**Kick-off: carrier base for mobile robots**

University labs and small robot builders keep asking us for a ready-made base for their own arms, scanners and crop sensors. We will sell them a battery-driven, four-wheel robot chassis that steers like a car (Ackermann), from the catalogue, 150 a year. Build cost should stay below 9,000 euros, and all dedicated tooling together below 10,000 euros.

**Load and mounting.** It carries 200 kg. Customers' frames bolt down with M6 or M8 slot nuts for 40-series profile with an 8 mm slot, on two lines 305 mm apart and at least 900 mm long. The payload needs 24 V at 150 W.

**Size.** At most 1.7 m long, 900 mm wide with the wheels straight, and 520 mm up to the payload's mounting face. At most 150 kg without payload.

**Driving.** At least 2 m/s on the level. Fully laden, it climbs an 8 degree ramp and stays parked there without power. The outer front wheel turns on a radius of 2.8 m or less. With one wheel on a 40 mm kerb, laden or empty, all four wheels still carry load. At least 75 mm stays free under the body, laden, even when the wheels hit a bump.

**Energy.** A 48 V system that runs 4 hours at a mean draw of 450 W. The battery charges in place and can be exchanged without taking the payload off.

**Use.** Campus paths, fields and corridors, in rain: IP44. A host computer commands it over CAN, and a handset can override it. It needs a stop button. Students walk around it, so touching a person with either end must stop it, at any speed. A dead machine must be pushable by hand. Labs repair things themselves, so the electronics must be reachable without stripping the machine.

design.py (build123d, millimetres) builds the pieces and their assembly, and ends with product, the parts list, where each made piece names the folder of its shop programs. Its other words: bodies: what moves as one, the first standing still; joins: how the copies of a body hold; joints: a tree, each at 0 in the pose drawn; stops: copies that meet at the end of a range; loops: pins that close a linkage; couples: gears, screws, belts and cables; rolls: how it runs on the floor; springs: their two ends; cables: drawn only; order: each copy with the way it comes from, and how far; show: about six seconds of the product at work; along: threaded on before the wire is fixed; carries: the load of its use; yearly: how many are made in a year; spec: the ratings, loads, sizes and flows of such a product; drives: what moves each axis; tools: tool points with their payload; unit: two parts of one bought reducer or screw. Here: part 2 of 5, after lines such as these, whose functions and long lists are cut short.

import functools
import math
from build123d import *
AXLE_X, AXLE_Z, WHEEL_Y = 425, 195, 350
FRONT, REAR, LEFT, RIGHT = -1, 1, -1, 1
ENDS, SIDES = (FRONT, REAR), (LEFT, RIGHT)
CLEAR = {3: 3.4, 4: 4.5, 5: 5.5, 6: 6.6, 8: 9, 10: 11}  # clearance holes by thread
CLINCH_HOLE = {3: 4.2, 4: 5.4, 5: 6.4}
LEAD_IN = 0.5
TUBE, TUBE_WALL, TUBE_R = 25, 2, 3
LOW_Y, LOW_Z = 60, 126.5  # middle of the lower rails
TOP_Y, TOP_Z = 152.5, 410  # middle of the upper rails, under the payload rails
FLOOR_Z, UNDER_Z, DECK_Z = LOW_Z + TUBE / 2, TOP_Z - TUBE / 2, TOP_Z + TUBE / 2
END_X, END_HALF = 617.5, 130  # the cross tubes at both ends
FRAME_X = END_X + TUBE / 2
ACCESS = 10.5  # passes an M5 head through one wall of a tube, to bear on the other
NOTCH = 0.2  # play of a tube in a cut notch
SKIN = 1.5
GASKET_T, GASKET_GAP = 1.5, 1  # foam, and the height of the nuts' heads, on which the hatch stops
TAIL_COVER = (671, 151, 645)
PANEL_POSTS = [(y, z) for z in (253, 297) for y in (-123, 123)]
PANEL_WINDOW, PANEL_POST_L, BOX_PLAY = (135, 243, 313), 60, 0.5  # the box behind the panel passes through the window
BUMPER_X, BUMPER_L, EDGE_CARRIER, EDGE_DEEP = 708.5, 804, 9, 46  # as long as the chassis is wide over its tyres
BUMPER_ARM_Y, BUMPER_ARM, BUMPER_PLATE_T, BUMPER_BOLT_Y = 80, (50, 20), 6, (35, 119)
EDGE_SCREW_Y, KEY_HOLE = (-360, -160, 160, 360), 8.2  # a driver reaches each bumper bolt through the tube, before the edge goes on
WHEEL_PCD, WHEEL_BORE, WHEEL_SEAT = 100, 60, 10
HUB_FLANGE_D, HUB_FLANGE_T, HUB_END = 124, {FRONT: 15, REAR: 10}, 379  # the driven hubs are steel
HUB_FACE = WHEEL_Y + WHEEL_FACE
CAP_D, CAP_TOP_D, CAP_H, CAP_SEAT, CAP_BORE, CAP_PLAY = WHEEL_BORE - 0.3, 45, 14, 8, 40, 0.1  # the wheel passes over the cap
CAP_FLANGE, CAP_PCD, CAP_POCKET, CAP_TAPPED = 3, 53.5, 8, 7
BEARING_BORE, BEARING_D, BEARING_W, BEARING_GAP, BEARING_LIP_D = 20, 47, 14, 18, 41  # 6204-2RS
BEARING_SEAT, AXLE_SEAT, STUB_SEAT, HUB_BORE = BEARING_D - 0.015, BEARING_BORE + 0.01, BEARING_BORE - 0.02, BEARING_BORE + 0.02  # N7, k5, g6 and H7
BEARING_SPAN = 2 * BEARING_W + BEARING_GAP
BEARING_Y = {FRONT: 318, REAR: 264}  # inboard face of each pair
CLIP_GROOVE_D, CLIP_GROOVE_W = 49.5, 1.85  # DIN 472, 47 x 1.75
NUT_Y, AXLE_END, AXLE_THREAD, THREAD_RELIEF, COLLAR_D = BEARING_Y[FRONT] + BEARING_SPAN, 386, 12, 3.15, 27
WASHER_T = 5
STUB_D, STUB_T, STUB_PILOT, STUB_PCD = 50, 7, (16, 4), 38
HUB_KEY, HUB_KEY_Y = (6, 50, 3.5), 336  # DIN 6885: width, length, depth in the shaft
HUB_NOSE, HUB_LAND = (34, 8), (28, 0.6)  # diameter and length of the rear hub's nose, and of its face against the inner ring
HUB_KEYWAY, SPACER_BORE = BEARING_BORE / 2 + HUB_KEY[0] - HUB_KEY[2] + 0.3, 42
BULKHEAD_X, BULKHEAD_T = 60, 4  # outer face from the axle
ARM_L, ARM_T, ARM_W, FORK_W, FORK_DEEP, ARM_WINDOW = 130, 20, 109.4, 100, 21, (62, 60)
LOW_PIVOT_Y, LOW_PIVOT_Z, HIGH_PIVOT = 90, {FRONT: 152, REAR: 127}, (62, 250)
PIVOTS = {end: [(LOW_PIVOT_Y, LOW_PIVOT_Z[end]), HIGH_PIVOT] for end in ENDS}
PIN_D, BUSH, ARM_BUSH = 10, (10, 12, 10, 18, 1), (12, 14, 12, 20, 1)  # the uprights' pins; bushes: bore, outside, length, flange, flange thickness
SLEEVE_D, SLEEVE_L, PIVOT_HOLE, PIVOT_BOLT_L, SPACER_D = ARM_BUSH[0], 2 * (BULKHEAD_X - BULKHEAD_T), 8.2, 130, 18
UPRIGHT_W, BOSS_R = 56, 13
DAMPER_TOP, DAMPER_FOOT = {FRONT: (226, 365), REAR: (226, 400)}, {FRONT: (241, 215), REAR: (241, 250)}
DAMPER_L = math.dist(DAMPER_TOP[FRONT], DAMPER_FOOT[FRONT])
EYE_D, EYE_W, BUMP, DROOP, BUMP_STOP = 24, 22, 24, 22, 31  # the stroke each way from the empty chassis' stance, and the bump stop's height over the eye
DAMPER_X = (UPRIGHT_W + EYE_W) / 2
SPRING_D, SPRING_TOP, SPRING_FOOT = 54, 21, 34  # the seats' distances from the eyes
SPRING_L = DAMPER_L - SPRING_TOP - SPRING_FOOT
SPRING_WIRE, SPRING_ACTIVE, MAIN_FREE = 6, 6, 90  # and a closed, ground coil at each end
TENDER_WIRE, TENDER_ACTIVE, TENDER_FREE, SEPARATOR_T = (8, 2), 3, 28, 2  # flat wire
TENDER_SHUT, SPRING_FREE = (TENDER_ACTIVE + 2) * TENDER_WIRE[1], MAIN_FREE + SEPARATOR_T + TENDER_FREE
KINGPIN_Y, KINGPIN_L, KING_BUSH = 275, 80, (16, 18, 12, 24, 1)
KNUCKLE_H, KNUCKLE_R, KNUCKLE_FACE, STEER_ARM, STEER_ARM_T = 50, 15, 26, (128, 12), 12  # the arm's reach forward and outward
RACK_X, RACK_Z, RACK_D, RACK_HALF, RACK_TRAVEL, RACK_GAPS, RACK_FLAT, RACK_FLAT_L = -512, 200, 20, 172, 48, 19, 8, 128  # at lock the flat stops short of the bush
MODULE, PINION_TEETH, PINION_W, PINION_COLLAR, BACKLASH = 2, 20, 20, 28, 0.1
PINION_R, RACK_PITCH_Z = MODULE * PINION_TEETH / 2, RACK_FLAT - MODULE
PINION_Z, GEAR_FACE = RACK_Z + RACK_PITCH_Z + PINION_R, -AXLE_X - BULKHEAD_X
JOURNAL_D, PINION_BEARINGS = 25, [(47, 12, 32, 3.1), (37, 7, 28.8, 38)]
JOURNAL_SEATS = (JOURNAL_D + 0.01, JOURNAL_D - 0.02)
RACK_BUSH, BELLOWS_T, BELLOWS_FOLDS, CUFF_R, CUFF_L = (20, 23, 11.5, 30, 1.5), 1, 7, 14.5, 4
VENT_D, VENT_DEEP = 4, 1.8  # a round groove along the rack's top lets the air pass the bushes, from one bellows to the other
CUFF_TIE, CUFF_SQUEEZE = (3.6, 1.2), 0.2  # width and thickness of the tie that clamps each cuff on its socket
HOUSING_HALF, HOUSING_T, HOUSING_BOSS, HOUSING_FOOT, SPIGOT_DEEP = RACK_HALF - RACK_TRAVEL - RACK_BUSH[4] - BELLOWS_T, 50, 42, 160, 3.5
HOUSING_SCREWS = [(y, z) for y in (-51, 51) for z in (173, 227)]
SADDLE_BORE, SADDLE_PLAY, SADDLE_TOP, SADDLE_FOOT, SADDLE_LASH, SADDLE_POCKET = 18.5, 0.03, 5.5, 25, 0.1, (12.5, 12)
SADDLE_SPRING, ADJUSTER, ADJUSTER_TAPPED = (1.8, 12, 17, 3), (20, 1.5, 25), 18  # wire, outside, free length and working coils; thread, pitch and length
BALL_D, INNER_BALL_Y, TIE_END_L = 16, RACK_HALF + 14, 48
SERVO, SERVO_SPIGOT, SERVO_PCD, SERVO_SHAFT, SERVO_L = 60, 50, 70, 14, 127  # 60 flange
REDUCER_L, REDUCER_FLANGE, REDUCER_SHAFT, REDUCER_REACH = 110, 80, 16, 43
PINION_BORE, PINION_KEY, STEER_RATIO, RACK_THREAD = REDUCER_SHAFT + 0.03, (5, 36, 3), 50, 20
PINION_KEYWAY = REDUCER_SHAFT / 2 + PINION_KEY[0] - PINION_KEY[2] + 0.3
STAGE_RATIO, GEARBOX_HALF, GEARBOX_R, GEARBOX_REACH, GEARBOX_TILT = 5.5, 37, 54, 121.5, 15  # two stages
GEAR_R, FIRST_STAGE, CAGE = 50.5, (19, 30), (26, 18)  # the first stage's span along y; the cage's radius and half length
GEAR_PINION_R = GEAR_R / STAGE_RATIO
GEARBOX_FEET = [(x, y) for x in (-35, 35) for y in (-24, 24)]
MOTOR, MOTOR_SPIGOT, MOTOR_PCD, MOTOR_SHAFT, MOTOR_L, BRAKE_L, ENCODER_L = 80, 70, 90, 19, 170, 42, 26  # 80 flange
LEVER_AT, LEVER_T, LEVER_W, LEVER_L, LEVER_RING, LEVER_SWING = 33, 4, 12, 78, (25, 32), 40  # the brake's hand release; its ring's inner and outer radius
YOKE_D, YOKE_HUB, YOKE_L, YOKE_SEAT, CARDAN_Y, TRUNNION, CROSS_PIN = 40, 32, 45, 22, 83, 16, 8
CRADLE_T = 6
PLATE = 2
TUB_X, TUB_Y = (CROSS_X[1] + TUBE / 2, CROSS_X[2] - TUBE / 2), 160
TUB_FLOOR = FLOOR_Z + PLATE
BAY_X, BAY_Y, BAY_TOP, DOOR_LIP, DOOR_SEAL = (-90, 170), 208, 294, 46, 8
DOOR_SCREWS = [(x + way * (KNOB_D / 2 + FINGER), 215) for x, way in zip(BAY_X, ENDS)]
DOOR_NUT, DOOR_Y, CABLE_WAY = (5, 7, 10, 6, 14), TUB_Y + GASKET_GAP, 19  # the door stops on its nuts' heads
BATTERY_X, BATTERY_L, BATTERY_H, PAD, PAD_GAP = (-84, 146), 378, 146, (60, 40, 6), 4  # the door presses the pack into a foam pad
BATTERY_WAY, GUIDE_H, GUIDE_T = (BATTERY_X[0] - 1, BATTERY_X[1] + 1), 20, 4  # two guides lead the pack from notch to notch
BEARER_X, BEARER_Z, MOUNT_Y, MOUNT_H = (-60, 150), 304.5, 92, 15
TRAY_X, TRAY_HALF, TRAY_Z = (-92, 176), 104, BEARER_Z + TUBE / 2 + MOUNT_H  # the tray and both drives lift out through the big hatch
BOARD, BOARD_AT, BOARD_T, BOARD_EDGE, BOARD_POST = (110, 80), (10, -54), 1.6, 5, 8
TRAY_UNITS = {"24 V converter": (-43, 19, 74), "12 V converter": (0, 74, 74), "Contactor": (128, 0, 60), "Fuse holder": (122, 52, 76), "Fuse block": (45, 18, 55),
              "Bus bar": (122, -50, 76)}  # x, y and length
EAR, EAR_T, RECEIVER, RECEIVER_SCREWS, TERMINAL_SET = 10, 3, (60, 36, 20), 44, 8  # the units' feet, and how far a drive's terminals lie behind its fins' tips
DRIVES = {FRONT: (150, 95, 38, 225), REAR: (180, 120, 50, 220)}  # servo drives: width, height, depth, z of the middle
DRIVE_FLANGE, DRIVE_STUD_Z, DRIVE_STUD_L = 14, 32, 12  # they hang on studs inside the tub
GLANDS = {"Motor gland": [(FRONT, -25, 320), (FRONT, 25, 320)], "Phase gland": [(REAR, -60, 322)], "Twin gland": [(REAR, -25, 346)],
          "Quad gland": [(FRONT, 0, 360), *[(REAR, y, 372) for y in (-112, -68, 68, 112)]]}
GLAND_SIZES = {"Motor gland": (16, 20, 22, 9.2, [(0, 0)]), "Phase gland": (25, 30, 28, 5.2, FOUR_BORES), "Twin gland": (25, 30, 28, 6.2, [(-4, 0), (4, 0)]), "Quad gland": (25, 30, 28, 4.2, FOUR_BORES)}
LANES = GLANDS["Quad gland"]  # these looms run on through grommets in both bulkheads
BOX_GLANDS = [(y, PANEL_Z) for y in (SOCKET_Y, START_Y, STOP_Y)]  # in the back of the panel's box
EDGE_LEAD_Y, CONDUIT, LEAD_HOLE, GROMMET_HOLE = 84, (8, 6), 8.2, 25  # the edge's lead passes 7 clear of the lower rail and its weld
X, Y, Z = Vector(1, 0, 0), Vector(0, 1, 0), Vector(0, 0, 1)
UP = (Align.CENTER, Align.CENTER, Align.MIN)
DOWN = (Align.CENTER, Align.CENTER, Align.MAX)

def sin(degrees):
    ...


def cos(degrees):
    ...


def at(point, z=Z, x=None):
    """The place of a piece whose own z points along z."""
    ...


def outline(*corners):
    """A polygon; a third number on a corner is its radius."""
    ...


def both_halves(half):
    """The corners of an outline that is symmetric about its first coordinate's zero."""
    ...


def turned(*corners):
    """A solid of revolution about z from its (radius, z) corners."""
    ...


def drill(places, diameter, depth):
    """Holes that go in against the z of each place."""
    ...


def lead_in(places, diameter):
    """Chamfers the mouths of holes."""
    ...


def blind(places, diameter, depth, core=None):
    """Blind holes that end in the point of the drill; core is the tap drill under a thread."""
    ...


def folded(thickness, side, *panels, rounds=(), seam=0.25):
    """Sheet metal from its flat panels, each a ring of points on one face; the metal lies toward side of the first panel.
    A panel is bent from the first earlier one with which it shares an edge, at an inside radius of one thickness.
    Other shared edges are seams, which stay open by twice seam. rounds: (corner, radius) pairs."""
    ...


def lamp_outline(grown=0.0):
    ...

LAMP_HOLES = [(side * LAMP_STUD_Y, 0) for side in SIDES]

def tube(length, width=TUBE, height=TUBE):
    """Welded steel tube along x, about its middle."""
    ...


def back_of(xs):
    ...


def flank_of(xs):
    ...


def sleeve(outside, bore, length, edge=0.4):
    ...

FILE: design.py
def bulkhead_half(end):
    """Half the outline of a plate that carries both wishbones and the dampers of an axle, notched for the four rails."""
    inner, outer, under, side = LOW_Y - TUBE / 2 - NOTCH, LOW_Y + TUBE / 2 + NOTCH, LOW_Z - TUBE / 2, TOP_Y + TUBE / 2 + NOTCH
    (y, z), ear = DAMPER_TOP[end], EYE_D / 2
    tower = [(y - 36, z - ear, 20), (y + ear, z - ear, ear - 1), (y + ear, z + ear, ear - 1), (side + 12, z + ear if end == REAR else UNDER_Z + 10), (side, UNDER_Z + 10), (side, UNDER_Z)]
    lug, low = LOW_PIVOT_Y + 15, LOW_PIVOT_Z[end]
    return [(inner, under), (inner, FLOOR_Z), (outer, FLOOR_Z), (outer, under - 2), (outer + 10, under - 2), (lug, low - 13, 12), (lug, low + 18, 12), (82, low + 48, 20), (82, 275, 30), *tower]


def bulkhead_pins(end):
    return [(s * y, z) for y, z in (*PIVOTS[end], DAMPER_TOP[end]) for s in SIDES]


def grommet_holes(end):
    with Locations(*[(y, z) for side, y, z in LANES if side == end]):
        Circle(GROMMET_HOLE / 2, mode=Mode.SUBTRACT)


def make_front_bulkhead():
    with BuildPart() as plate:
        with BuildSketch():
            add(outline(*both_halves(bulkhead_half(FRONT))))
            add(outline(*both_halves([(55, 290, 12), (135, 372, 8), (22, 372, 6), (22, 338, 12)])), mode=Mode.SUBTRACT)
            grommet_holes(FRONT)
            with Locations((0, PINION_Z)):  # the steering servo passes through
                Circle(REDUCER_FLANGE / 2 + 2, mode=Mode.SUBTRACT)
            with Locations(*bulkhead_pins(FRONT)):
                Circle(PIVOT_HOLE / 2, mode=Mode.SUBTRACT)
            with Locations(*HOUSING_SCREWS):
                Circle(CLEAR[6] / 2, mode=Mode.SUBTRACT)
        extrude(amount=BULKHEAD_T)
    return plate.part


def make_rear_bulkhead():
    slot = GEARBOX_HALF + 6  # the gearbox is lowered through it
    with BuildPart() as plate:
        with BuildSketch():
            add(outline(*both_halves(bulkhead_half(REAR) + [(slot, UNDER_Z, 6), (slot, FLOOR_Z, 4)])))
            grommet_holes(REAR)
            with Locations(*bulkhead_pins(REAR)):
                Circle(PIVOT_HOLE / 2, mode=Mode.SUBTRACT)
        extrude(amount=BULKHEAD_T)
    return plate.part


def make_cradle():
    with BuildPart() as plate:
        with BuildSketch():
            RectangleRounded(2 * (BULKHEAD_X - BULKHEAD_T) - NOTCH, 2 * LOW_Y - TUBE - NOTCH, 3)
            with Locations(*GEARBOX_FEET):
                Circle(CLEAR[10] / 2, mode=Mode.SUBTRACT)
        extrude(amount=CRADLE_T)
    return plate.part


def tub_wall(end, y, z, inside=0):
    """A place on the outside of the tub's front or rear wall, facing out."""
    return at((TUB_X[end > 0] - end * inside, y, z), X * end, Y)


def drive_holes(end):
    """In the flanges on both sides of a servo drive."""
    return [(s * (DRIVES[end][0] + DRIVE_FLANGE) / 2, t * DRIVE_STUD_Z) for s in SIDES for t in SIDES]


def make_tub():
    """Floor and end walls of the middle compartment."""
    edges = [[Vector(x, s * TUB_Y, TUB_FLOOR) for s in SIDES] for x in (TUB_X[0] + PLATE, TUB_X[1] - PLATE)]
    tongue = TOP_Y - TUBE / 2 - NOTCH  # it laps the cross tube, between the upper rails
    walls = [edge + [Vector(edge[0].X, y, z) for y, z in both_halves([(TUB_Y, UNDER_Z), (tongue, UNDER_Z), (tongue, TOP_Z)])] for edge in edges]
    with BuildPart() as tub:
        add(folded(PLATE, -Z, edges[0] + edges[1][::-1], *walls))
        for kind, spots in GLANDS.items():
            drill([tub_wall(*spot) for spot in spots], GLAND_SIZES[kind][0] + 0.4, PLATE)
        drill([(x, LOW_Y + TUBE / 2 - 4, TUB_FLOOR) for x in (TUB_X[0] + 25, TUB_X[1] - 70)], 6, PLATE)  # drains, baffled by the round edge of the rail below
    return tub.part


def tub_side(*cable_way):
    """Sized in the chassis' x and z. The battery passes through its notch."""
    front, rear, bay, top = TUB_X[0] + PLATE, TUB_X[1] - PLATE, BATTERY_WAY, TUB_FLOOR + BATTERY_H + 2
    with BuildPart() as plate:
        with BuildSketch():
            add(outline((front, TUB_FLOOR, 3), (bay[0], TUB_FLOOR), (bay[0], top, 3), (bay[1], top, 3), *cable_way, (bay[1], TUB_FLOOR), (rear, TUB_FLOOR, 3), (rear, UNDER_Z), (front, UNDER_Z)))
        extrude(amount=PLATE)
    return plate.part


def make_left_tub_side():
    return tub_side()


def make_right_tub_side():
    x = BATTERY_WAY[1]
    with BuildPart() as plate:
        add(tub_side((x, 275), (x + CABLE_WAY, 275, 6), (x + CABLE_WAY, 225, 6), (x, 225)))
        drill([(*spot, PLATE) for spot in DOOR_SCREWS], DOOR_NUT[1], PLATE)
    return plate.part


def make_battery_guide():
    """It stands on the tub's floor between the side plates; its clipped corners let water by."""
    half = TUB_Y - PLATE - NOTCH
    with BuildPart() as strip:
        with BuildSketch():
            add(outline(*both_halves([(half - 5, 0), (half, 5), (half, GUIDE_H)])))
        extrude(amount=GUIDE_T)
    return strip.part


def bay_pan(side, lips):
    """The pan that covers one end of the battery."""
    ring = [(BAY_X[0] + PLATE, TUB_FLOOR), (BAY_X[1] - PLATE, TUB_FLOOR), (BAY_X[1] - PLATE, BAY_TOP - PLATE), (BAY_X[0] + PLATE, BAY_TOP - PLATE)]
    face, rim = [[Vector(x, side * y, z) for x, z in ring] for y in (BAY_Y, DOOR_Y if lips else TUB_Y)]
    walls = [[face[k - 1], face[k], rim[k], rim[k - 1]] for k in range(4)]
    tabs = [[rim[k - 1], rim[k], rim[k] + X * way * DOOR_LIP, rim[k - 1] + X * way * DOOR_LIP] for k, way in ((0, -1), (2, 1))]
    return folded(PLATE, Y * side, face, *walls, *tabs * lips)


def make_bay_end():
    with BuildPart() as pan:
        add(bay_pan(LEFT, False))
    return pan.part


def make_battery_door():
    with BuildPart() as pan:
        add(bay_pan(RIGHT, True))
        drill([at((x, DOOR_Y + PLATE, z), Y) for x, z in DOOR_SCREWS], CLEAR[5], PLATE)
    return pan.part


def make_door_gasket():
    """Sized in the chassis' x and z; it frames the battery's way in."""
    frame = lambda front, rear, low, top: outline((front, low, 2), (rear, low, 2), (rear, top, 2), (front, top, 2))
    with BuildPart() as gasket:
        with BuildSketch():
            add(frame(BAY_X[0] - DOOR_SEAL, BAY_X[1] + DOOR_SEAL, FLOOR_Z - PLATE, BAY_TOP + PLATE))
            add(frame(BATTERY_WAY[0], BATTERY_WAY[1] + CABLE_WAY, TUB_FLOOR, TUB_FLOOR + BATTERY_H + 2), mode=Mode.SUBTRACT)
        extrude(amount=GASKET_T)
    return gasket.part


# ================================================================ Bumpers
BUMPER_ARM_L = BUMPER_X - TUBE / 2 - FRAME_X - BUMPER_PLATE_T
CONDUIT_L = BUMPER_X - END_X + TUBE + 2  # leads the safety edge's cable through both tubes


def make_bumper_tube():
    with BuildPart() as bar:
        add(tube(BUMPER_L))
        drill(flank_of(EDGE_SCREW_Y), CLEAR[5], TUBE_WALL)
        drill(back_of(EDGE_SCREW_Y), ACCESS, TUBE_WALL)
        drill(flank_of(s * y for y in BUMPER_BOLT_Y for s in SIDES), KEY_HOLE, TUBE)
        drill(flank_of([-EDGE_LEAD_Y]), LEAD_HOLE, TUBE)
    return bar.part


def make_bumper_arm():
    return tube(BUMPER_ARM_L, *BUMPER_ARM)


def make_bumper_plate():
    """Its x points outward, from the middle between its bolts."""
    pitch = BUMPER_BOLT_Y[1] - BUMPER_BOLT_Y[0]
    with BuildPart() as plate:
        with BuildSketch():
            RectangleRounded(pitch + 22, TUBE, 3)
            with GridLocations(pitch, 0, 2, 1):
                Circle(CLEAR[8] / 2, mode=Mode.SUBTRACT)
            with Locations((EDGE_LEAD_Y - sum(BUMPER_BOLT_Y) / 2, 0)):
                Circle(CLEAR[8] / 2, mode=Mode.SUBTRACT)
        extrude(amount=BUMPER_PLATE_T)
    return plate.part


def make_safety_edge():
    """Hollow rubber contact edge on its carrier; x points away from the bumper tube."""
    half = TUBE / 2
    with BuildPart() as edge:
        with BuildSketch(Plane.XZ):
            add(outline((0, -half), (EDGE_CARRIER, -half), (EDGE_CARRIER, 1.5 - half), (EDGE_CARRIER + 2, 1.5 - half), (EDGE_CARRIER + 2, -half), (EDGE_DEEP, -7, 6),
                        (EDGE_DEEP, 7, 6), (EDGE_CARRIER + 2, half), (EDGE_CARRIER + 2, half - 1.5), (EDGE_CARRIER, half - 1.5), (EDGE_CARRIER, half), (0, half)))
        extrude(amount=BUMPER_L / 2, both=True)
        with BuildSketch(Plane.XZ):
            add(outline((EDGE_CARRIER + 6, -8), (EDGE_DEEP - 6, -4), (EDGE_DEEP - 6, 4), (EDGE_CARRIER + 6, 8)))
            with Locations((EDGE_CARRIER + 2, 0)):
                Rectangle(4, 15)
        extrude(amount=BUMPER_L / 2, both=True, mode=Mode.SUBTRACT)
        drill([at((0, y, 0), -X) for y in EDGE_SCREW_Y], 5, EDGE_CARRIER + 1)
    return edge.part


# ================================================================ Suspension
OUTER_PIVOTS = {end: [(y + ARM_L, z) for y, z in PIVOTS[end]] for end in ENDS}
FORK_GAP = UPRIGHT_W + 2 * BUSH[4] + 0.2


def wishbone_plan():
    r = ARM_T / 2
    with BuildSketch(mode=Mode.PRIVATE) as plan:
        add(outline(*both_halves([(ARM_W / 2, -r), (ARM_W / 2, 2 * r), (FORK_W / 2, ARM_L - 2 * r), (FORK_W / 2, ARM_L + r), (FORK_GAP / 2, ARM_L + r), (FORK_GAP / 2, ARM_L - FORK_DEEP, 6.5)])))
        with Locations((0, 2.5 * r + ARM_WINDOW[1] / 2)):
            RectangleRounded(*ARM_WINDOW, 8, mode=Mode.SUBTRACT)
    return plan.sketch


def make_wishbone():
    """Plate arm with a window. Its inner pivot lies along x through the origin, and its fork points to +y."""
    with BuildPart() as arm:
        with BuildSketch(Plane.YZ):
            with Locations((ARM_L / 2, 0)):
                SlotCenterToCenter(ARM_L, ARM_T)
        extrude(amount=ARM_W / 2, both=True)
        extrude(wishbone_plan(), amount=ARM_T / 2, both=True, mode=Mode.INTERSECT)
        drill([at((ARM_W / 2, 0, 0), X)], ARM_BUSH[1], ARM_W)
        drill([at((ARM_W / 2, ARM_L, 0), X)], PIN_D + 0.03, ARM_W)
        lead_in([at((ARM_W / 2, 0, 0), X)], ARM_BUSH[1])
        lead_in([at((FORK_W / 2, ARM_L, 0), X)], PIN_D)
    return arm.part


def upright_blank(end, *corners):
    """An upright's profile, with its two pivots and the dampers' pin. The origin is on the floor under the middle of the axle."""
    (low_y, low_z), (high_y, high_z), r = *OUTER_PIVOTS[end], BOSS_R
    with BuildPart(mode=Mode.PRIVATE) as block:
        with BuildSketch(Plane.YZ):
            add(outline((high_y - r, high_z + r, r - 1), (high_y - r, high_z - r, r - 1), *corners[0], (low_y - r, low_z + r + 3, r - 1), (low_y - r, low_z - r, r - 1), *corners[1]))
            with Locations(*OUTER_PIVOTS[end]):
                Circle(BUSH[1] / 2, mode=Mode.SUBTRACT)
            with Locations(DAMPER_FOOT[end]):
                Circle((PIN_D + 0.03) / 2, mode=Mode.SUBTRACT)
        extrude(amount=UPRIGHT_W / 2, both=True)
        for pivots, diameter in ((OUTER_PIVOTS[end], BUSH[1]), ([DAMPER_FOOT[end]], PIN_D)):
            lead_in([at((s * UPRIGHT_W / 2, *pivot), X * s) for pivot in pivots for s in SIDES], diameter)
    return block.part


def make_front_upright():
    """A jaw that holds the kingpin above and below the knuckle."""
    jaw, tip, low, high = KNUCKLE_H / 2 + KING_BUSH[4] + 0.1, KINGPIN_Y + 16, AXLE_Z - KINGPIN_L / 2, AXLE_Z + KINGPIN_L / 2
    outside = [(236, LOW_PIVOT_Z[FRONT] - BOSS_R, 10), (256, low, 10), (tip, low, 3), (tip, AXLE_Z - jaw), (246, AXLE_Z - jaw, 10), (250, AXLE_Z + jaw, 10), (tip, AXLE_Z + jaw), (tip, high, 3), (210, high, 10), (205, 263, 12)]
    with BuildPart() as upright:
        add(upright_blank(FRONT, [(221, 196, 12), (221, 182, 12)], outside))
        drill([(0, KINGPIN_Y, high)], KING_BUSH[0] + 0.03, KINGPIN_L)
        lead_in([(0, KINGPIN_Y, high)], KING_BUSH[0])
    return upright.part


REAR_FACE = BEARING_Y[REAR] + BEARING_SPAN + 6  # the rear upright's outer face


def make_rear_upright():
    """It reaches round the outer cardan joint and holds the axle's bearings."""
    back, seat = BEARING_Y[REAR] - 3, BEARING_Y[REAR] + BEARING_SPAN
    with BuildPart() as upright:
        add(upright_blank(REAR, [(back, 226, 10), (back, 166, 10)], [(240, LOW_PIVOT_Z[REAR] - BOSS_R, 12), (REAR_FACE, 162, 6), (REAR_FACE, 229, 6), (258, 263, 12)]))
        face = [at((0, REAR_FACE, AXLE_Z), Y)]
        drill(face, BEARING_LIP_D, REAR_FACE - back)
        drill(face, BEARING_SEAT, REAR_FACE - BEARING_Y[REAR])
        lead_in(face, BEARING_SEAT)
        drill([at((0, seat + CLIP_GROOVE_W, AXLE_Z), Y)], CLIP_GROOVE_D, CLIP_GROOVE_W)
    return upright.part


def make_pivot_sleeve():
    return sleeve(SLEEVE_D, PIVOT_HOLE, SLEEVE_L, 0.3)


def make_inner_damper_spacer():
    return sleeve(SPACER_D, SLEEVE_D + 0.2, UPRIGHT_W - 0.1)


def make_outer_damper_spacer():
    return sleeve(SPACER_D, SLEEVE_D + 0.2, BULKHEAD_X - BULKHEAD_T - DAMPER_X - EYE_W / 2 - 0.1)


DAMPER_TUBE = DAMPER_L - BUMP_STOP - BUMP  # from the top eye to the end of the cylinder


def damper_eye(z, pin):
    with Locations(at((0, 0, z), X)):
        Cylinder(EYE_D / 2, EYE_W - 0.1)
        Cylinder(pin / 2 + 0.04, EYE_W, mode=Mode.SUBTRACT)


def make_damper_body():
    """Top eye, preload ring and cylinder. The origin is the top eye, and the damper hangs along -z."""
    with BuildPart() as body:
        add(turned((0, -7), (8, -7), (9, -13.5), (16, -14), (16, -16), (SPRING_D / 2, -17), (SPRING_D / 2, -SPRING_TOP), (16, -SPRING_TOP), (16, -DAMPER_TUBE), (5.05, -DAMPER_TUBE),
                   (5.05, 3 - DAMPER_TUBE), (12, 3 - DAMPER_TUBE), (12, -14.3), (0, -14.3)))
        damper_eye(0, SLEEVE_D)
    return body.part


def make_damper_rod():
    """Piston, rod, bump stop, lower spring seat and eye."""
    seat, stop, piston = SPRING_FOOT - DAMPER_L, BUMP_STOP - DAMPER_L, 3 + DROOP - DAMPER_TUBE
    with BuildPart() as rod:
        add(turned((0, piston + 6), (11.9, piston + 6), (11.9, piston), (5, piston), (5, stop), (16.5, stop), (18, seat), (SPRING_D / 2, seat), (SPRING_D / 2, seat - 3),
                   (20, seat - 4), (18, stop - 3), (7, stop - 4), (7, 7 - DAMPER_L), (0, 7 - DAMPER_L)))
        damper_eye(-DAMPER_L, PIN_D)
    return rod.part


def coil(wire, outside, active, length):
    """A compression spring along z, with a closed and ground coil at each end."""
    radius, pitch, end = (outside - wire) / 2, (length - 2 * wire) / active, 0.75
    height = lambda turn: wire * (1 + turn) + (pitch - wire) * min(max(turn, 0), active)
    turns = [k / 12 - end for k in range(round(12 * (active + 2 * end)) + 1)]
    with BuildPart(mode=Mode.PRIVATE) as spring:
        with BuildLine():
            path = Spline(*[(radius * cos(360 * turn), radius * sin(360 * turn), height(turn)) for turn in turns])
        with BuildSketch(Plane(path @ 0, z_dir=path % 0)):
            Circle(wire / 2 * 0.99)
        sweep(is_frenet=True)
        Box(2 * outside, 2 * outside, length, align=UP, mode=Mode.INTERSECT)
    return spring.part


def make_damper_spring():
    """Along z from its lower seat: main spring, separator and closed tender."""
    main, (wide, thick), r = SPRING_L - TENDER_SHUT - SEPARATOR_T, TENDER_WIRE, SPRING_D / 2
    joints = [main + SEPARATOR_T + k * thick for k in range(TENDER_ACTIVE + 2)]
    stack = [corner for z in joints for corner in ((r, z - 0.4), (r - 0.4, z), (r, z + 0.4))]
    with BuildPart() as spring:
        add(coil(SPRING_WIRE, SPRING_D, SPRING_ACTIVE, main))
        add(turned((r - wide, main), (r, main), *stack, (r, SPRING_L), (r - wide, SPRING_L)))
    return spring.part


# ================================================================ Hubs
def cap_screws(z):
    return [Pos(CAP_PCD / 2 * cos(turn), CAP_PCD / 2 * sin(turn), z) for turn in range(30, 360, 120)]


def hub_threads():
    with PolarLocations(WHEEL_PCD / 2, 4):
        Hole(5)  # tapped M10
    blind(cap_screws(HUB_END - HUB_FACE), 3, CAP_TAPPED, core=2.5)


def hub_outside(end, back):
    """The corners of a hub from its mouth round to its inboard end; z = 0 is the face that the rim lies on."""
    spigot, front, flange = WHEEL_BORE / 2 - 0.05, HUB_END - HUB_FACE, HUB_FLANGE_T[end]
    return [(BEARING_SEAT / 2, front - 0.5), (BEARING_SEAT / 2 + 0.5, front), (spigot - 1, front), (spigot, front - 1), (spigot, 0), (HUB_FLANGE_D / 2 - 1, 0), (HUB_FLANGE_D / 2, -1),
            (HUB_FLANGE_D / 2, -flange), (spigot + 2, -flange), (spigot, -flange - 2), (spigot, back)]


def make_front_hub():
    seat, clip, r = BEARING_Y[FRONT] - HUB_FACE, NUT_Y - HUB_FACE, BEARING_SEAT / 2
    groove = [(r, clip), (CLIP_GROOVE_D / 2, clip), (CLIP_GROOVE_D / 2, clip + CLIP_GROOVE_W), (r, clip + CLIP_GROOVE_W)]
    with BuildPart() as hub:
        add(turned(*hub_outside(FRONT, seat - 3), (BEARING_LIP_D / 2, seat - 3), (BEARING_LIP_D / 2, seat), (r, seat), *groove))
        hub_threads()
    return hub.part


def make_rear_hub():
    nose, floor, r = BEARING_Y[REAR] + BEARING_SPAN - HUB_FACE, NUT_Y - HUB_FACE, HUB_BORE / 2
    steps = [(HUB_NOSE[0] / 2, nose + HUB_NOSE[1]), (HUB_NOSE[0] / 2, nose + HUB_LAND[1]), (HUB_LAND[0] / 2, nose + HUB_LAND[1]), (HUB_LAND[0] / 2, nose)]
    with BuildPart() as hub:
        add(turned(*hub_outside(REAR, nose + HUB_NOSE[1]), *steps, (r + LEAD_IN, nose), (r, nose + LEAD_IN), (r, floor), (BEARING_SEAT / 2, floor)))
        hub_threads()
        Box(HUB_KEYWAY, HUB_KEY[0], 2 * HUB_END, align=(Align.MIN, Align.CENTER, Align.CENTER), mode=Mode.SUBTRACT)
    return hub.part


def make_hub_cap():
    seat = (BEARING_D - CAP_PLAY) / 2
    with BuildPart() as cap:
        add(turned((0, CAP_H), (CAP_TOP_D / 2, CAP_H), (CAP_D / 2 - 3, CAP_FLANGE), (CAP_D / 2, CAP_FLANGE), (CAP_D / 2, 0), (seat, 0), (seat, 1 - CAP_SEAT), (seat - 0.5, -CAP_SEAT),
                   (CAP_BORE / 2, -CAP_SEAT), (CAP_BORE / 2, CAP_H - 3), (0, CAP_H - 3)))
        drill(cap_screws(CAP_H), CAP_POCKET, CAP_H - CAP_FLANGE + 0.5)
        drill(cap_screws(CAP_H), CLEAR[3] - 0.2, CAP_H)
    return cap.part


def make_axle_washer():
    return sleeve(COLLAR_D, AXLE_THREAD + 1, WASHER_T)


def axle_tip(origin, seat):
    """Bearing seat and threaded end, from the shoulder outward."""
    r, thread, step = seat / 2, AXLE_THREAD / 2, NUT_Y - 1 - origin
    return [(r, step - 1), (r - 0.5, step), (thread - 1.25, step), (thread - 1.25, step + THREAD_RELIEF), (thread, step + THREAD_RELIEF), (thread, AXLE_END - origin - 1.25), (thread - 1.25, AXLE_END - origin), (0, AXLE_END - origin)]


def make_stub_axle():
    """z = 0 lies on the knuckle's face."""
    origin, (pilot, deep) = KINGPIN_Y + KNUCKLE_FACE, STUB_PILOT
    shoulder = BEARING_Y[FRONT] - origin
    with BuildPart() as stub:
        add(turned((0, -deep), (pilot / 2 - 0.5, -deep), (pilot / 2 - 0.02, 0.5 - deep), (pilot / 2 - 0.02, 0), (STUB_D / 2, 0), (STUB_D / 2, STUB_T), (COLLAR_D / 2, STUB_T), (COLLAR_D / 2, shoulder),
                   (STUB_SEAT / 2, shoulder), *axle_tip(origin, STUB_SEAT)))
        with PolarLocations(STUB_PCD / 2, 4, 45):
            Hole(CLEAR[6] / 2)
    return stub.part


YOKE_END = CARDAN_Y + ARM_L + YOKE_L  # the outboard end of a half-shaft


def make_rear_axle():
    """z = 0 is the collar's face against the inner bearing."""
    origin, r = BEARING_Y[REAR], AXLE_SEAT / 2
    collar = YOKE_END - origin
    with BuildPart() as axle:
        add(turned((0, collar - YOKE_SEAT + 1), (r - 1, collar - YOKE_SEAT + 1), (STUB_SEAT / 2, collar - YOKE_SEAT + 2), (STUB_SEAT / 2, collar), (COLLAR_D / 2, collar), (COLLAR_D / 2, 0), (r, 0), *axle_tip(origin, AXLE_SEAT)))
        with BuildSketch(Plane.YZ.offset(r)):
            with Locations((0, HUB_KEY_Y - origin)):
                SlotOverall(HUB_KEY[1], HUB_KEY[0], rotation=90)
        extrude(amount=-HUB_KEY[2], mode=Mode.SUBTRACT)
        drill([at((r, 0, collar - YOKE_SEAT / 2), X)], CROSS_PIN, 2 * r)
    return axle.part


def make_inner_bearing_spacer():
    return sleeve(COLLAR_D, BEARING_BORE + 0.2, BEARING_GAP)


def make_outer_bearing_spacer():
    return sleeve(BEARING_D - 0.2, SPACER_BORE, BEARING_GAP)


# ================================================================ Steering
def make_right_knuckle():
    """The origin is on the kingpin, at the axle's height; the face for the stub axle looks to +y."""
    (reach, lean), half = STEER_ARM, STUB_D / 2
    block = [(KNUCKLE_R, -KNUCKLE_R, KNUCKLE_R - 3), (half, KNUCKLE_FACE - 12, 10), (half, KNUCKLE_FACE, 2), (-half, KNUCKLE_FACE, 2)]
    with BuildPart() as knuckle:
        with BuildSketch(Plane.XY.offset(-KNUCKLE_H / 2)):
            add(outline(*block, (-half, KNUCKLE_FACE - 9), (-KNUCKLE_R, -KNUCKLE_R + 4), (0, -KNUCKLE_R)))
        extrude(amount=KNUCKLE_H)
        with BuildSketch(Plane.XY.offset(-KNUCKLE_H / 2)):
            add(outline(*block, (-half - 14, lean + 11, 12), (-reach - 11, lean + 11, 10), (-reach - 11, lean - 11, 10), (-KNUCKLE_R, -KNUCKLE_R + 4), (0, -KNUCKLE_R)))
        extrude(amount=STEER_ARM_T)
        with Locations((0, 0)):
            Hole(KING_BUSH[1] / 2)
        with Locations((-reach, lean)):
            Hole(5.01)
        face = Plane((0, KNUCKLE_FACE, 0), x_dir=X, z_dir=Y)
        drill([face.location], STUB_PILOT[0], STUB_PILOT[1] + 0.5)
        lead_in([face.location], STUB_PILOT[0])
        lead_in([at((0, 0, s * KNUCKLE_H / 2), Z * s) for s in SIDES], KING_BUSH[1])
        blind([face.location * spot for spot in PolarLocations(STUB_PCD / 2, 4, 45).local_locations], 6, 11, core=5)
    return knuckle.part


def make_left_knuckle():
    with BuildPart() as knuckle:
        add(mirror(make_right_knuckle(), Plane.XZ, mode=Mode.PRIVATE))
    return knuckle.part

def make_rack():
    """Along y, with its teeth upward and a gap in the middle."""
    pitch, lean = math.pi * MODULE, math.tan(math.radians(20))
    width = lambda z: (pitch / 2 + BACKLASH) / 2 + (z - RACK_PITCH_Z) * lean
    with BuildPart() as rack:
        Cylinder(RACK_D / 2, 2 * RACK_HALF, rotation=(90, 0, 0))
        with Locations((0, 0, RACK_FLAT)):
            Box(RACK_D, RACK_FLAT_L, RACK_D, align=UP, mode=Mode.SUBTRACT)
        with Locations((0, 0, RACK_D / 2 - VENT_DEEP + VENT_D / 2)):
            Cylinder(VENT_D / 2, 2 * RACK_HALF, rotation=(90, 0, 0), mode=Mode.SUBTRACT)
        with BuildSketch(Plane.YZ):
            with GridLocations(pitch, 0, RACK_GAPS, 1):
                add(outline(*both_halves([(width(z), z) for z in (RACK_PITCH_Z - 1.25 * MODULE, RACK_D / 2)])))
        extrude(amount=RACK_D, both=True, mode=Mode.SUBTRACT)
        blind([at((0, s * RACK_HALF, 0), Y * s) for s in SIDES], 12, RACK_THREAD, core=10.2)  # tapped M12
    return rack.part


PINION_START = GEAR_FACE - RACK_X - PINION_W / 2  # from the reducer's flange to the teeth
PINION_KEY_AT = REDUCER_REACH - 2 - PINION_KEY[1] / 2
JOURNALS = [(start, start + width) for _, width, _, start in PINION_BEARINGS]
# The housing's bore round the pinion, step by step, as diameter and depth: spigot, first bearing (N7), teeth, second bearing (N7), and a relief under its inner ring
PINION_STEPS = [(SERVO_SPIGOT + 0.03, SPIGOT_DEEP), (PINION_BEARINGS[0][0] - 0.015, JOURNALS[0][1]), (2 * (PINION_R + MODULE) + 1, JOURNALS[1][0] - 0.5),
                (PINION_BEARINGS[1][0] - 0.015, JOURNALS[1][1]), (PINION_BEARINGS[1][2] + 3, JOURNALS[1][1] + 1)]


def make_pinion():
    """Involute teeth between two journals, with a tooth and the keyway along +x; z = 0 is the reducer's flange."""
    base, tip, root = PINION_R * cos(20), PINION_R + MODULE, PINION_R - 1.25 * MODULE
    involute = lambda r: math.sqrt(r * r / base / base - 1) - math.acos(base / r)
    half = lambda r: math.degrees((math.pi * MODULE / 2 - BACKLASH) / (2 * PINION_R) + involute(PINION_R) - involute(max(r, base)))
    spot = lambda r, turn: (r * cos(turn), r * sin(turn))
    radii, step = [base + (tip - base) * (k / 4) ** 1.5 for k in range(5)], 360 / PINION_TEETH
    ((start, near), (far, end)), (seat, nose) = JOURNALS, [diameter / 2 for diameter in JOURNAL_SEATS]
    with BuildPart() as pinion:
        with BuildSketch(Plane.XY.offset(PINION_START)):
            with BuildLine():
                for turn in (k * step for k in range(PINION_TEETH)):
                    for s in SIDES:
                        Line(spot(root, turn + s * half(base)), spot(base, turn + s * half(base)))
                        Spline(*[spot(r, turn + s * half(r)) for r in radii])
                    ThreePointArc(spot(tip, turn - half(tip)), spot(tip, turn), spot(tip, turn + half(tip)))
                    ThreePointArc(spot(root, turn + half(base)), spot(root, turn + step / 2), spot(root, turn + step - half(base)))
            make_face()
        extrude(amount=PINION_W)
        add(turned((0, start), (seat - LEAD_IN, start), (seat, start + LEAD_IN), (seat, near), (PINION_COLLAR / 2, near), (PINION_COLLAR / 2, far), (nose, far), (nose, end - LEAD_IN), (nose - LEAD_IN, end), (0, end)))
        drill([(0, 0, end)], PINION_BORE, end)
        Box(PINION_KEYWAY, PINION_KEY[0], end, align=(Align.MIN, Align.CENTER, Align.MIN), mode=Mode.SUBTRACT)
    return pinion.part


def flange_holes(pcd, turn=45):
    return PolarLocations(pcd / 2, 4, turn).local_locations


REDUCER_HOLES = flange_holes(SERVO_PCD, 0)  # they lie before the flats of the motor's square flange, so a straight driver passes it
ADJUSTER_SEAT = at((0, HOUSING_FOOT, RACK_X - GEAR_FACE), -Y)


def make_rack_housing():
    """Sized in the chassis' y and z; its own z points to the reducer, from the face that lies on the bulkhead."""
    axis, bar, (lug, top) = RACK_X - GEAR_FACE, 17, (v + 10 for v in HOUSING_SCREWS[-1])
    half = [(lug, HOUSING_FOOT, 8), (lug, RACK_Z - bar, 10), (HOUSING_HALF, RACK_Z - bar), (HOUSING_HALF, RACK_Z + bar), (lug, RACK_Z + bar, 10), (lug, top, 8), (HOUSING_BOSS, top, 10), (HOUSING_BOSS, PINION_Z + HOUSING_BOSS, 18)]
    with BuildPart() as housing:
        with BuildSketch():
            add(outline(*both_halves(half)))
            with Locations(*HOUSING_SCREWS):
                Circle(CLEAR[6] / 2, mode=Mode.SUBTRACT)
        extrude(amount=-HOUSING_T)
        for diameter, depth in PINION_STEPS:
            drill([(0, PINION_Z, 0)], diameter, depth)
        lead_in([(0, PINION_Z, 0)], SERVO_SPIGOT)
        blind([Pos(0, PINION_Z) * spot for spot in REDUCER_HOLES], 5, 10, core=4.2)
        ends = [at((s * HOUSING_HALF, RACK_Z, axis), X * s) for s in SIDES]
        drill(ends, RACK_BUSH[1], HOUSING_HALF)
        lead_in(ends[:1], RACK_BUSH[1])
        drill([ADJUSTER_SEAT], SADDLE_BORE, RACK_Z - HOUSING_FOOT)
        drill([ADJUSTER_SEAT], ADJUSTER[0], ADJUSTER_TAPPED)  # tapped M20 x 1.5
    return housing.part


def make_rack_saddle():
    """The yoke that backs the rack; the origin is on the rack's axis."""
    r, (pocket, deep) = SADDLE_BORE / 2 - SADDLE_PLAY, SADDLE_POCKET
    with BuildPart() as saddle:
        add(turned((0, -SADDLE_TOP), (r - LEAD_IN, -SADDLE_TOP), (r, -SADDLE_TOP - LEAD_IN), (r, -SADDLE_FOOT), (pocket / 2, -SADDLE_FOOT), (pocket / 2, deep - SADDLE_FOOT), (0, deep - SADDLE_FOOT)))
        Cylinder(RACK_D / 2, 2 * SADDLE_BORE, rotation=(90, 0, 0), mode=Mode.SUBTRACT)
    return saddle.part


def make_saddle_spring():
    wire, outside, _, active = SADDLE_SPRING
    return coil(wire, outside, active, SADDLE_POCKET[1] + SADDLE_LASH)


INNER_BALL, OUTER_BALL = Vector(RACK_X, INNER_BALL_Y, RACK_Z), Vector(-AXLE_X - STEER_ARM[0], KINGPIN_Y + STEER_ARM[1], RACK_Z)
TIE_L, BALL_STAND = (OUTER_BALL - INNER_BALL).length, RACK_Z - (AXLE_Z - KNUCKLE_H / 2 + STEER_ARM_T)


def make_inner_joint_socket():
    """Screws into the rack's end; the origin is the ball's centre."""
    back = RACK_HALF - INNER_BALL_Y
    with BuildPart() as socket:
        add(turned((0, back - 15), (6, back - 15), (6, back), (13, back), (13, 0), (11, 4), (7, 4), (0, 0)))
        Sphere(BALL_D / 2 + 0.03, mode=Mode.SUBTRACT)
        with Locations(*[(s * 16, 0, back / 2 - 2) for s in SIDES]):  # spanner flats
            Box(10, 20, 7, mode=Mode.SUBTRACT)
    return socket.part


def make_rack_bellows():
    """Its flange lies on the housing at z = 0, stretched on the rack bush and held under its collar; its cuff is stretched over the joint's socket and clamped."""
    end, t, eye = INNER_BALL_Y - HOUSING_HALF, BELLOWS_T, RACK_BUSH[1] / 2 - 0.35
    folds = [(25 if k % 2 else 17, 4 + (end - 10) * k / (2 * BELLOWS_FOLDS)) for k in range(2 * BELLOWS_FOLDS + 1)]
    with BuildPart() as bellows:
        add(turned((eye, 0), (17, 0), *folds, (CUFF_R, end - CUFF_L), (CUFF_R, end), (12.7, end), (12.7, end - 5), *[(r - 1.5 * t, z) for r, z in folds[::-1]], (17 - 1.5 * t, t), (eye, t)))
    return bellows.part


def make_bellows_tie():
    """Drawn tight round the cuff, with its tail cut off; the origin is the cuff's middle, and the head lies along +x."""
    (width, thickness), inner = CUFF_TIE, CUFF_R - CUFF_SQUEEZE
    with BuildPart() as tie:
        with BuildSketch():
            Circle(inner + thickness)
            with Locations((inner + 2, 0)):
                Rectangle(4, 6)
            Circle(inner, mode=Mode.SUBTRACT)
        extrude(amount=width / 2, both=True)
    return tie.part


def make_tie_rod():
    """Ball stud with a long M10 shank and a hexagon to set the toe."""
    with BuildPart() as rod:
        add(turned((0, 0), (4, 0), (4, 12), (5, 16), (5, TIE_L - TIE_END_L + 22), (0, TIE_L - TIE_END_L + 22)))
        Sphere(BALL_D / 2)
        with BuildSketch(Plane.XY.offset(28)):
            RegularPolygon(6.5, 6, major_radius=False)
        extrude(amount=10)
    return rod.part


def make_tie_rod_end():
    """The origin is the ball's centre; the tapped shank points to -x and the stud leaves downward."""
    with BuildPart() as end:
        add(turned((0, 11), (9, 11), (13, 7), (13, 0), (11, -4), (7, -4), (0, 0)))
        with Locations(at((-9, 0, 0), -X)):
            Cylinder(8, TIE_END_L - 9, align=UP)
        drill([at((-TIE_END_L, 0, 0), -X)], 10, 30)
        Sphere(BALL_D / 2 + 0.03, mode=Mode.SUBTRACT)
    return end.part


def make_tie_rod_stud():
    with BuildPart() as stud:
        add(turned((0, 0), (4, 0), (4, 6 - BALL_STAND), (8, 3 - BALL_STAND), (8, -BALL_STAND), (5, -BALL_STAND), (5, -BALL_STAND - 26), (0, -BALL_STAND - 26)))
        Sphere(BALL_D / 2)
    return stud.part


def keyed_shaft(diameter, start, end, key):
    """A shaft along z with its key along +x."""
    with Locations((0, 0, start)):
        Cylinder(diameter / 2, end - start, align=UP)
    with Locations((diameter / 2, 0, end - 2)):
        Box(key - 1, key, 20, align=DOWN)


def servo_case(size, length, spigot, pcd, screw):
    """A square servo motor's case behind its flange at z = 0, relieved at the corners for its screws."""
    with BuildPart(mode=Mode.PRIVATE) as case:
        with BuildSketch():
            RectangleRounded(size, size, 4)
        extrude(amount=-length)
        with BuildSketch(Plane.XY.offset(-8)):
            with PolarLocations(pcd / 2 + 6, 4, 45):
                Circle(screw + 6.5)
            with PolarLocations(size / 2, 4):
                with GridLocations(0, size / 8, 1, 3):  # cooling grooves
                    Rectangle(3, 3)
        extrude(amount=8 - length, mode=Mode.SUBTRACT)
        Cylinder(spigot / 2, 3, align=UP)
        drill(flange_holes(pcd), CLEAR[screw], 8)
    return case.part


def make_steering_motor():
    with BuildPart() as motor:
        add(servo_case(SERVO, SERVO_L, SERVO_SPIGOT, SERVO_PCD, 5))
        with Locations(*[(0, SERVO / 2 - 2, z) for z in (-SERVO_L + 40, -SERVO_L + 14)]):  # power and encoder sockets
            Box(18, 12, 16, align=(Align.CENTER, Align.MIN, Align.CENTER))
        drill([(0, 0, 3)], SERVO_SHAFT + 0.1, SERVO_L - 15)
        drill([(0, 0, -15)], 31, 70)
    return motor.part


def make_steering_rotor():
    with BuildPart() as rotor:
        keyed_shaft(SERVO_SHAFT, 20 - SERVO_L, 28, 5)
        with Locations((0, 0, -15.1)):
            Cylinder(15, 69.8, align=DOWN)
    return rotor.part


def motor_socket(place, shaft, key, spigot, pcd, screw):
    """The seat for a motor in a gearbox: pilot, room for the input sleeve, tapped holes."""
    drill([place], spigot, 3.5)
    drill([place], shaft + 14.2, 42)
    drill([place * spot for spot in flange_holes(pcd)], screw, 15)


def input_sleeve(shaft, key, pinion, reach):
    """The keyed sleeve for a motor's shaft, with the first pinion on its end."""
    with BuildPart() as coupling:
        add(turned((0, -4), (shaft / 2 + 7, -4), (shaft / 2 + 7, -41.9), (pinion, -41.9), (pinion, -reach), (0, -reach)))
        drill([(0, 0, 0)], shaft, 34)
        Box(shaft / 2 + key / 2, key, 34, align=(Align.MIN, Align.CENTER, Align.MAX), mode=Mode.SUBTRACT)
    return coupling.part


def make_reducer():
    """Planetary reducer behind its round output flange at z = 0. Its spigot's rim holds the outer ring of the pinion's first bearing."""
    with BuildPart() as case:
        Cylinder(REDUCER_FLANGE / 2, 8, align=DOWN)
        with BuildSketch(Plane.XY.offset(15 - REDUCER_L)):
            RectangleRounded(SERVO, SERVO, 4)
        extrude(amount=-15)
        Cylinder(SERVO / 2 - 0.5, REDUCER_L, align=DOWN)
        Cylinder(SERVO_SPIGOT / 2, 3, align=UP)
        drill(REDUCER_HOLES, CLEAR[5], 8)
        motor_socket(at((0, 0, -REDUCER_L), -Z), SERVO_SHAFT, 5, SERVO_SPIGOT, SERVO_PCD, 5)
        drill([(0, 0, 3)], 42, 1)
        drill([(0, 0, 3)], 20.1, 23)
        drill([(0, 0, -20)], 44.2, REDUCER_L - 62)
    return case.part


def make_reducer_input():
    return input_sleeve(SERVO_SHAFT, 5, 4, 58)


def make_reducer_output():
    """Planet carrier and output shaft."""
    shoulder, end, r = 2, REDUCER_REACH, REDUCER_SHAFT / 2
    with BuildPart() as shaft:
        add(turned((0, 58.2 - REDUCER_L), (4.1, 58.2 - REDUCER_L), (4.1, 42.1 - REDUCER_L), (22, 42.1 - REDUCER_L), (22, -20.1), (10, -20.1), (10, shoulder), (r, shoulder), (r, end - 0.5), (r - 0.5, end), (0, end)))
        with BuildSketch(Plane.YZ.offset(r)):
            with Locations((0, PINION_KEY_AT)):
                SlotOverall(PINION_KEY[1], PINION_KEY[0], rotation=90)
        extrude(amount=-PINION_KEY[2], mode=Mode.SUBTRACT)
    return shaft.part


# ================================================================ Rear drive
MOTOR_AT = Vector(-GEARBOX_REACH * cos(GEARBOX_TILT), -GEARBOX_HALF, GEARBOX_REACH * sin(GEARBOX_TILT))  # from the middle of the rear axle
LAYSHAFT_AT = Vector(MOTOR_AT.X / 2, 0, MOTOR_AT.Z / 2)


def make_gearbox():
    """Ribbed case of the reducer and differential. The origin is the middle of the axle."""
    motor, foot = (MOTOR_AT.X, MOTOR_AT.Z), FLOOR_Z - AXLE_Z
    with BuildPart() as case:
        for grown, half in ((0, GEARBOX_HALF - 4), (1.5, 6)):  # the two shells, and the flange between them
            with BuildSketch(Plane.XZ):
                for share, radius in ((0.25, GEARBOX_R), (0.75, MOTOR / 2 - 2)):
                    with Locations((motor[0] * share, motor[1] * share)):
                        SlotCenterToCenter(GEARBOX_REACH / 2, 2 * (radius + grown), rotation=-GEARBOX_TILT)
            extrude(amount=half, both=True)
        with BuildSketch(Plane.XZ):
            Circle(24)
            with PolarLocations(33, 8, 22.5):
                Rectangle(26, 4)
        extrude(amount=GEARBOX_HALF, both=True)
        with BuildSketch(Plane.XZ.offset(GEARBOX_HALF)):
            with Locations(motor):
                RectangleRounded(MOTOR + 2, MOTOR + 2, 5)
        extrude(amount=-24)
        with Locations((0, 0, foot)):
            Box(96, 2 * GEARBOX_HALF - 2, 22, align=UP)
        drill([at((x, y, foot), -Z) for x, y in GEARBOX_FEET], 10, 19)
        motor_socket(at(MOTOR_AT, -Y), MOTOR_SHAFT, 6, MOTOR_SPIGOT, MOTOR_PCD, 6)
        rooms = [(Vector(), -GEARBOX_HALF, GEARBOX_HALF, BEARING_BORE / 2 + 0.05), (Vector(), -CAGE[1], CAGE[1], CAGE[0] + 0.05), (Vector(), -10, 10, GEAR_R + 1),
                 (LAYSHAFT_AT, -FIRST_STAGE[1], FIRST_STAGE[1], GEAR_PINION_R + 0.05), (LAYSHAFT_AT, *FIRST_STAGE, GEAR_R + 1), (MOTOR_AT, 0, FIRST_STAGE[1], GEAR_PINION_R + 0.05)]
        for centre, start, end, radius in rooms:
            drill([at((centre.X, end + 0.1, centre.Z), Y)], 2 * radius, end - start + 0.2)
    return case.part


def make_gearbox_input():
    return input_sleeve(MOTOR_SHAFT, 6, GEAR_PINION_R, GEARBOX_HALF + FIRST_STAGE[1])


def make_gearbox_layshaft():
    """The first stage's wheel on the second stage's pinion, both at their pitch circles."""
    start, end = FIRST_STAGE
    with BuildPart() as shaft:
        add(turned((0, -end), (GEAR_PINION_R, -end), (GEAR_PINION_R, start), (GEAR_R, start), (GEAR_R, end), (0, end)))
    return shaft.part


def make_differential_cage():
    """The second stage's wheel on the cage, with the cross pin and its two bevel pinions."""
    (radius, half), bore = CAGE, BEARING_BORE / 2 + 0.05
    section = [(20.1, 14.1), (bore, 14.1), (bore, half), (radius, half), (radius, 10), (GEAR_R, 10)]
    with BuildPart() as cage:
        add(turned(*section, *[(r, -z) for r, z in section[::-1]]))
        with Locations(at((0, 0, 0), X), at((0, 0, 0), -X)):
            add(turned((0, 0), (4, 0), (4, 11), (6.3, 11), (11, 19), (4, 19), (4, radius - 2), (0, radius - 2)))
    return cage.part


def make_gearbox_output():
    """Side gear and output shaft, along z from the gearbox's middle."""
    end, r = CARDAN_Y - YOKE_L + YOKE_SEAT - 1, BEARING_BORE / 2
    with BuildPart() as shaft:
        add(turned((0, 6.5), (11, 6.5), (20, 11.9), (20, 14), (r, 14), (r, end - 1), (r - 1, end), (0, end)))
        drill([at((r, 0, CARDAN_Y - YOKE_L + YOKE_SEAT / 2), X)], CROSS_PIN, 2 * r)
    return shaft.part


def make_drive_motor():
    with BuildPart() as motor:
        add(servo_case(MOTOR, MOTOR_L, MOTOR_SPIGOT, MOTOR_PCD, 6))
        with Locations((0, MOTOR / 2 - 2, 25 - MOTOR_L)):  # power socket
            Box(26, 16, 26, align=(Align.CENTER, Align.MIN, Align.CENTER))
        drill([(0, 0, 3)], MOTOR_SHAFT + 0.1, MOTOR_L + 3)
        drill([(0, 0, -18)], 43, MOTOR_L - 40)
    return motor.part


def make_drive_rotor():
    """Shaft, magnets and the brake's friction disc."""
    with BuildPart() as rotor:
        keyed_shaft(MOTOR_SHAFT, -MOTOR_L - BRAKE_L - 10, 33, 6)
        with Locations((0, 0, -18.1)):
            Cylinder(21, MOTOR_L - 40.2, align=DOWN)
        with Locations((0, 0, -MOTOR_L - 0.2)):
            Cylinder(31, 6, align=DOWN)
    return rotor.part


def make_motor_brake():
    """Coil body of the spring-applied brake, behind z = 0, with a slot for its release lever."""
    inner, outer = LEVER_RING
    with BuildPart() as brake:
        add(turned((32, 0), (MOTOR / 2 - 1, 0), (MOTOR / 2 - 1, -BRAKE_L), (MOTOR_SHAFT / 2 + 1, -BRAKE_L), (MOTOR_SHAFT / 2 + 1, -6.4), (32, -6.4)))
        with Locations((0, MOTOR / 2 - 4, -BRAKE_L / 2)):
            Box(14, 14, 14, align=(Align.CENTER, Align.MIN, Align.CENTER))
        with BuildSketch(Plane.XY.offset(0.05 - LEVER_AT)):
            Circle(outer + 0.1)
            with PolarLocations(MOTOR / 2, 5, -90, LEVER_SWING, endpoint=True):
                Rectangle(MOTOR / 2, LEVER_W + 0.1)
            Circle(inner - 0.04, mode=Mode.SUBTRACT)
        extrude(amount=-LEVER_T - 0.1, mode=Mode.SUBTRACT)
    return brake.part


def make_brake_lever():
    """Hand release: its cam ring lifts the armature and stays there, so that a dead chassis can be pushed."""
    inner, outer = LEVER_RING
    with BuildPart() as lever:
        with BuildSketch(Plane.XY.offset(-LEVER_AT)):
            Circle(outer)
            Rectangle(LEVER_W, LEVER_L, align=(Align.CENTER, Align.MAX))
            Circle(inner, mode=Mode.SUBTRACT)
        extrude(amount=-LEVER_T)
        with Locations((0, -LEVER_L, -LEVER_AT - LEVER_T / 2)):
            Sphere(9)
    return lever.part


def make_motor_encoder():
    """The encoder in its sealed tail cap, behind z = 0."""
    with BuildPart() as cap:
        add(turned((MOTOR_SHAFT / 2 + 0.5, 0), (34, 0), (33, 3 - ENCODER_L), (30, -ENCODER_L), (0, -ENCODER_L), (0, -12), (MOTOR_SHAFT / 2 + 0.5, -12)))
        with Locations((0, 30, -ENCODER_L / 2)):
            Box(14, 14, 14, align=(Align.CENTER, Align.MIN, Align.CENTER))
    return cap.part


def fork(length):
    """A cardan yoke: its ears carry a pin along x at the origin, and its hub points to -z."""
    with BuildPart(mode=Mode.PRIVATE) as yoke:
        with BuildSketch(Plane.YZ):
            add(outline(*both_halves([(YOKE_D / 2, -length), (YOKE_D / 2, -21), (8, -13), (8, 8, 7.9)])))
        extrude(amount=YOKE_D / 2, both=True)
        Cylinder(YOKE_D / 2, 2 * length, mode=Mode.INTERSECT)
        Box(26.2, YOKE_D, 40, mode=Mode.SUBTRACT)
        drill([at((YOKE_D / 2, 0, 0), X)], 9.06, YOKE_D)
    return yoke.part


def make_shaft_yoke():
    with BuildPart() as yoke:
        add(fork(27))
        with Locations((0, 0, -27)):
            Cylinder(YOKE_HUB / 2, YOKE_L - 27, align=DOWN)
        drill([at((0, 0, -YOKE_L), -Z)], BEARING_BORE, YOKE_SEAT)
        drill([at((YOKE_D / 2, 0, YOKE_SEAT / 2 - YOKE_L), X)], CROSS_PIN, YOKE_D)
    return yoke.part


def make_shaft_cross():
    with BuildPart() as cross:
        Box(14, 14, 12)
        for turn in (0, 90):
            with Locations(Rot(0, 0, turn) * Rot(0, 90, 0)):
                add(turned((0, -18.5), (4.5, -18.5), (4.5, -13), (5.5, -13), (5.5, 13), (4.5, 13), (4.5, 18.5), (0, 18.5)))
    return cross.part


def make_shaft_sleeve():
    with BuildPart() as sleeve_half:
        add(fork(28))
        with Locations((0, 0, -28)):
            Cylinder(15, 62, align=DOWN)
        with BuildSketch(Plane.XY.offset(-90)):
            RegularPolygon(9.55, 6, major_radius=False)
        extrude(amount=55, mode=Mode.SUBTRACT)
    return sleeve_half.part


def make_shaft_spline():
    with BuildPart() as spline_half:
        add(fork(28))
        with BuildSketch(Plane.XY.offset(-28)):
            RegularPolygon(9.5, 6, major_radius=False)
        extrude(amount=-55)
    return spline_half.part


# ================================================================ Electrics
BOARD_HOLES = [(x * (BOARD[0] / 2 - BOARD_EDGE), y * (BOARD[1] / 2 - BOARD_EDGE)) for x in ENDS for y in SIDES]
BOARD_POSTS = [(BOARD_AT[0] + x, BOARD_AT[1] + y) for x, y in BOARD_HOLES]
MOUNTS = [(x, s * MOUNT_Y) for x in BEARER_X for s in SIDES]
UNIT_HOLES = [(x + s * (length + EAR) / 2, y) for x, y, length in TRAY_UNITS.values() for s in SIDES]
TRAY_TOP = TRAY_Z + PLATE


def make_tray():
    """Electrics tray; z = 0 is its top face."""
    edges = [[Vector(x, s * TRAY_HALF, 0) for x in TRAY_X] for s in SIDES]
    with BuildPart() as tray:
        add(folded(PLATE, -Z, edges[0] + edges[1][::-1], *[edge + [p + Z * 14 for p in edge[::-1]] for edge in edges]))
        for spots, diameter in ((MOUNTS, CLEAR[4]), (UNIT_HOLES, CLINCH_HOLE[4]), (BOARD_POSTS, CLINCH_HOLE[3])):
            drill([(*spot, 0) for spot in spots], diameter, PLATE)
    return tray.part


def make_controller_board():
    with BuildPart() as board:
        with BuildSketch():
            RectangleRounded(*BOARD, 3)
            with Locations(*BOARD_HOLES):
                Circle(1.6, mode=Mode.SUBTRACT)
        extrude(amount=BOARD_T)
    return board.part


def make_lamp_board():
    with BuildPart() as board:
        with BuildSketch():
            add(lamp_outline())
            with Locations(*LAMP_HOLES):
                Circle(1.6, mode=Mode.SUBTRACT)
        extrude(amount=BOARD_T)
    return board.part


PANEL_BACK = TAIL_COVER[0] + SKIN
BACK_X, RECEIVER_AT = PANEL_BACK - PANEL_POST_L, (70, (PANEL_POSTS[0][1] + PANEL_POSTS[-1][1]) / 2)


def window_corners(inset):
    half, low, top = PANEL_WINDOW
    return both_halves([(half - inset, low + inset), (half - inset, top - inset)])


def make_panel_box():
    """It closes in the back of the control panel and holds the receiver; its corner seams are welded shut."""
    back, rim = [[Vector(x, y, z) for y, z in window_corners(BOX_PLAY + PLATE)] for x in (BACK_X, PANEL_BACK - GASKET_GAP)]
    y, z = RECEIVER_AT
    holes = (PANEL_POSTS, CLEAR[3]), ([(y + s * RECEIVER_SCREWS / 2, z) for s in SIDES], CLEAR[4]), (BOX_GLANDS, GLAND_SIZES["Quad gland"][0] + 0.4)
    with BuildPart() as box:
        add(folded(PLATE, -X, back, *[[back[k - 1], back[k], rim[k], rim[k - 1]] for k in range(4)]))
        for spots, diameter in holes:
            drill([at((BACK_X, *spot), X) for spot in spots], diameter, PLATE)
    return box.part


def make_panel_gasket():
    """Sized in the chassis' y and z; the box's rim lies on it."""
    with BuildPart() as gasket:
        with BuildSketch():
            add(outline(*[(*corner, 5) for corner in window_corners(BOX_PLAY / 2)]))
            add(outline(*[(*corner, 2) for corner in window_corners(BOX_PLAY + 2 * PLATE)]), mode=Mode.SUBTRACT)
        extrude(amount=GASKET_T)
    return gasket.part
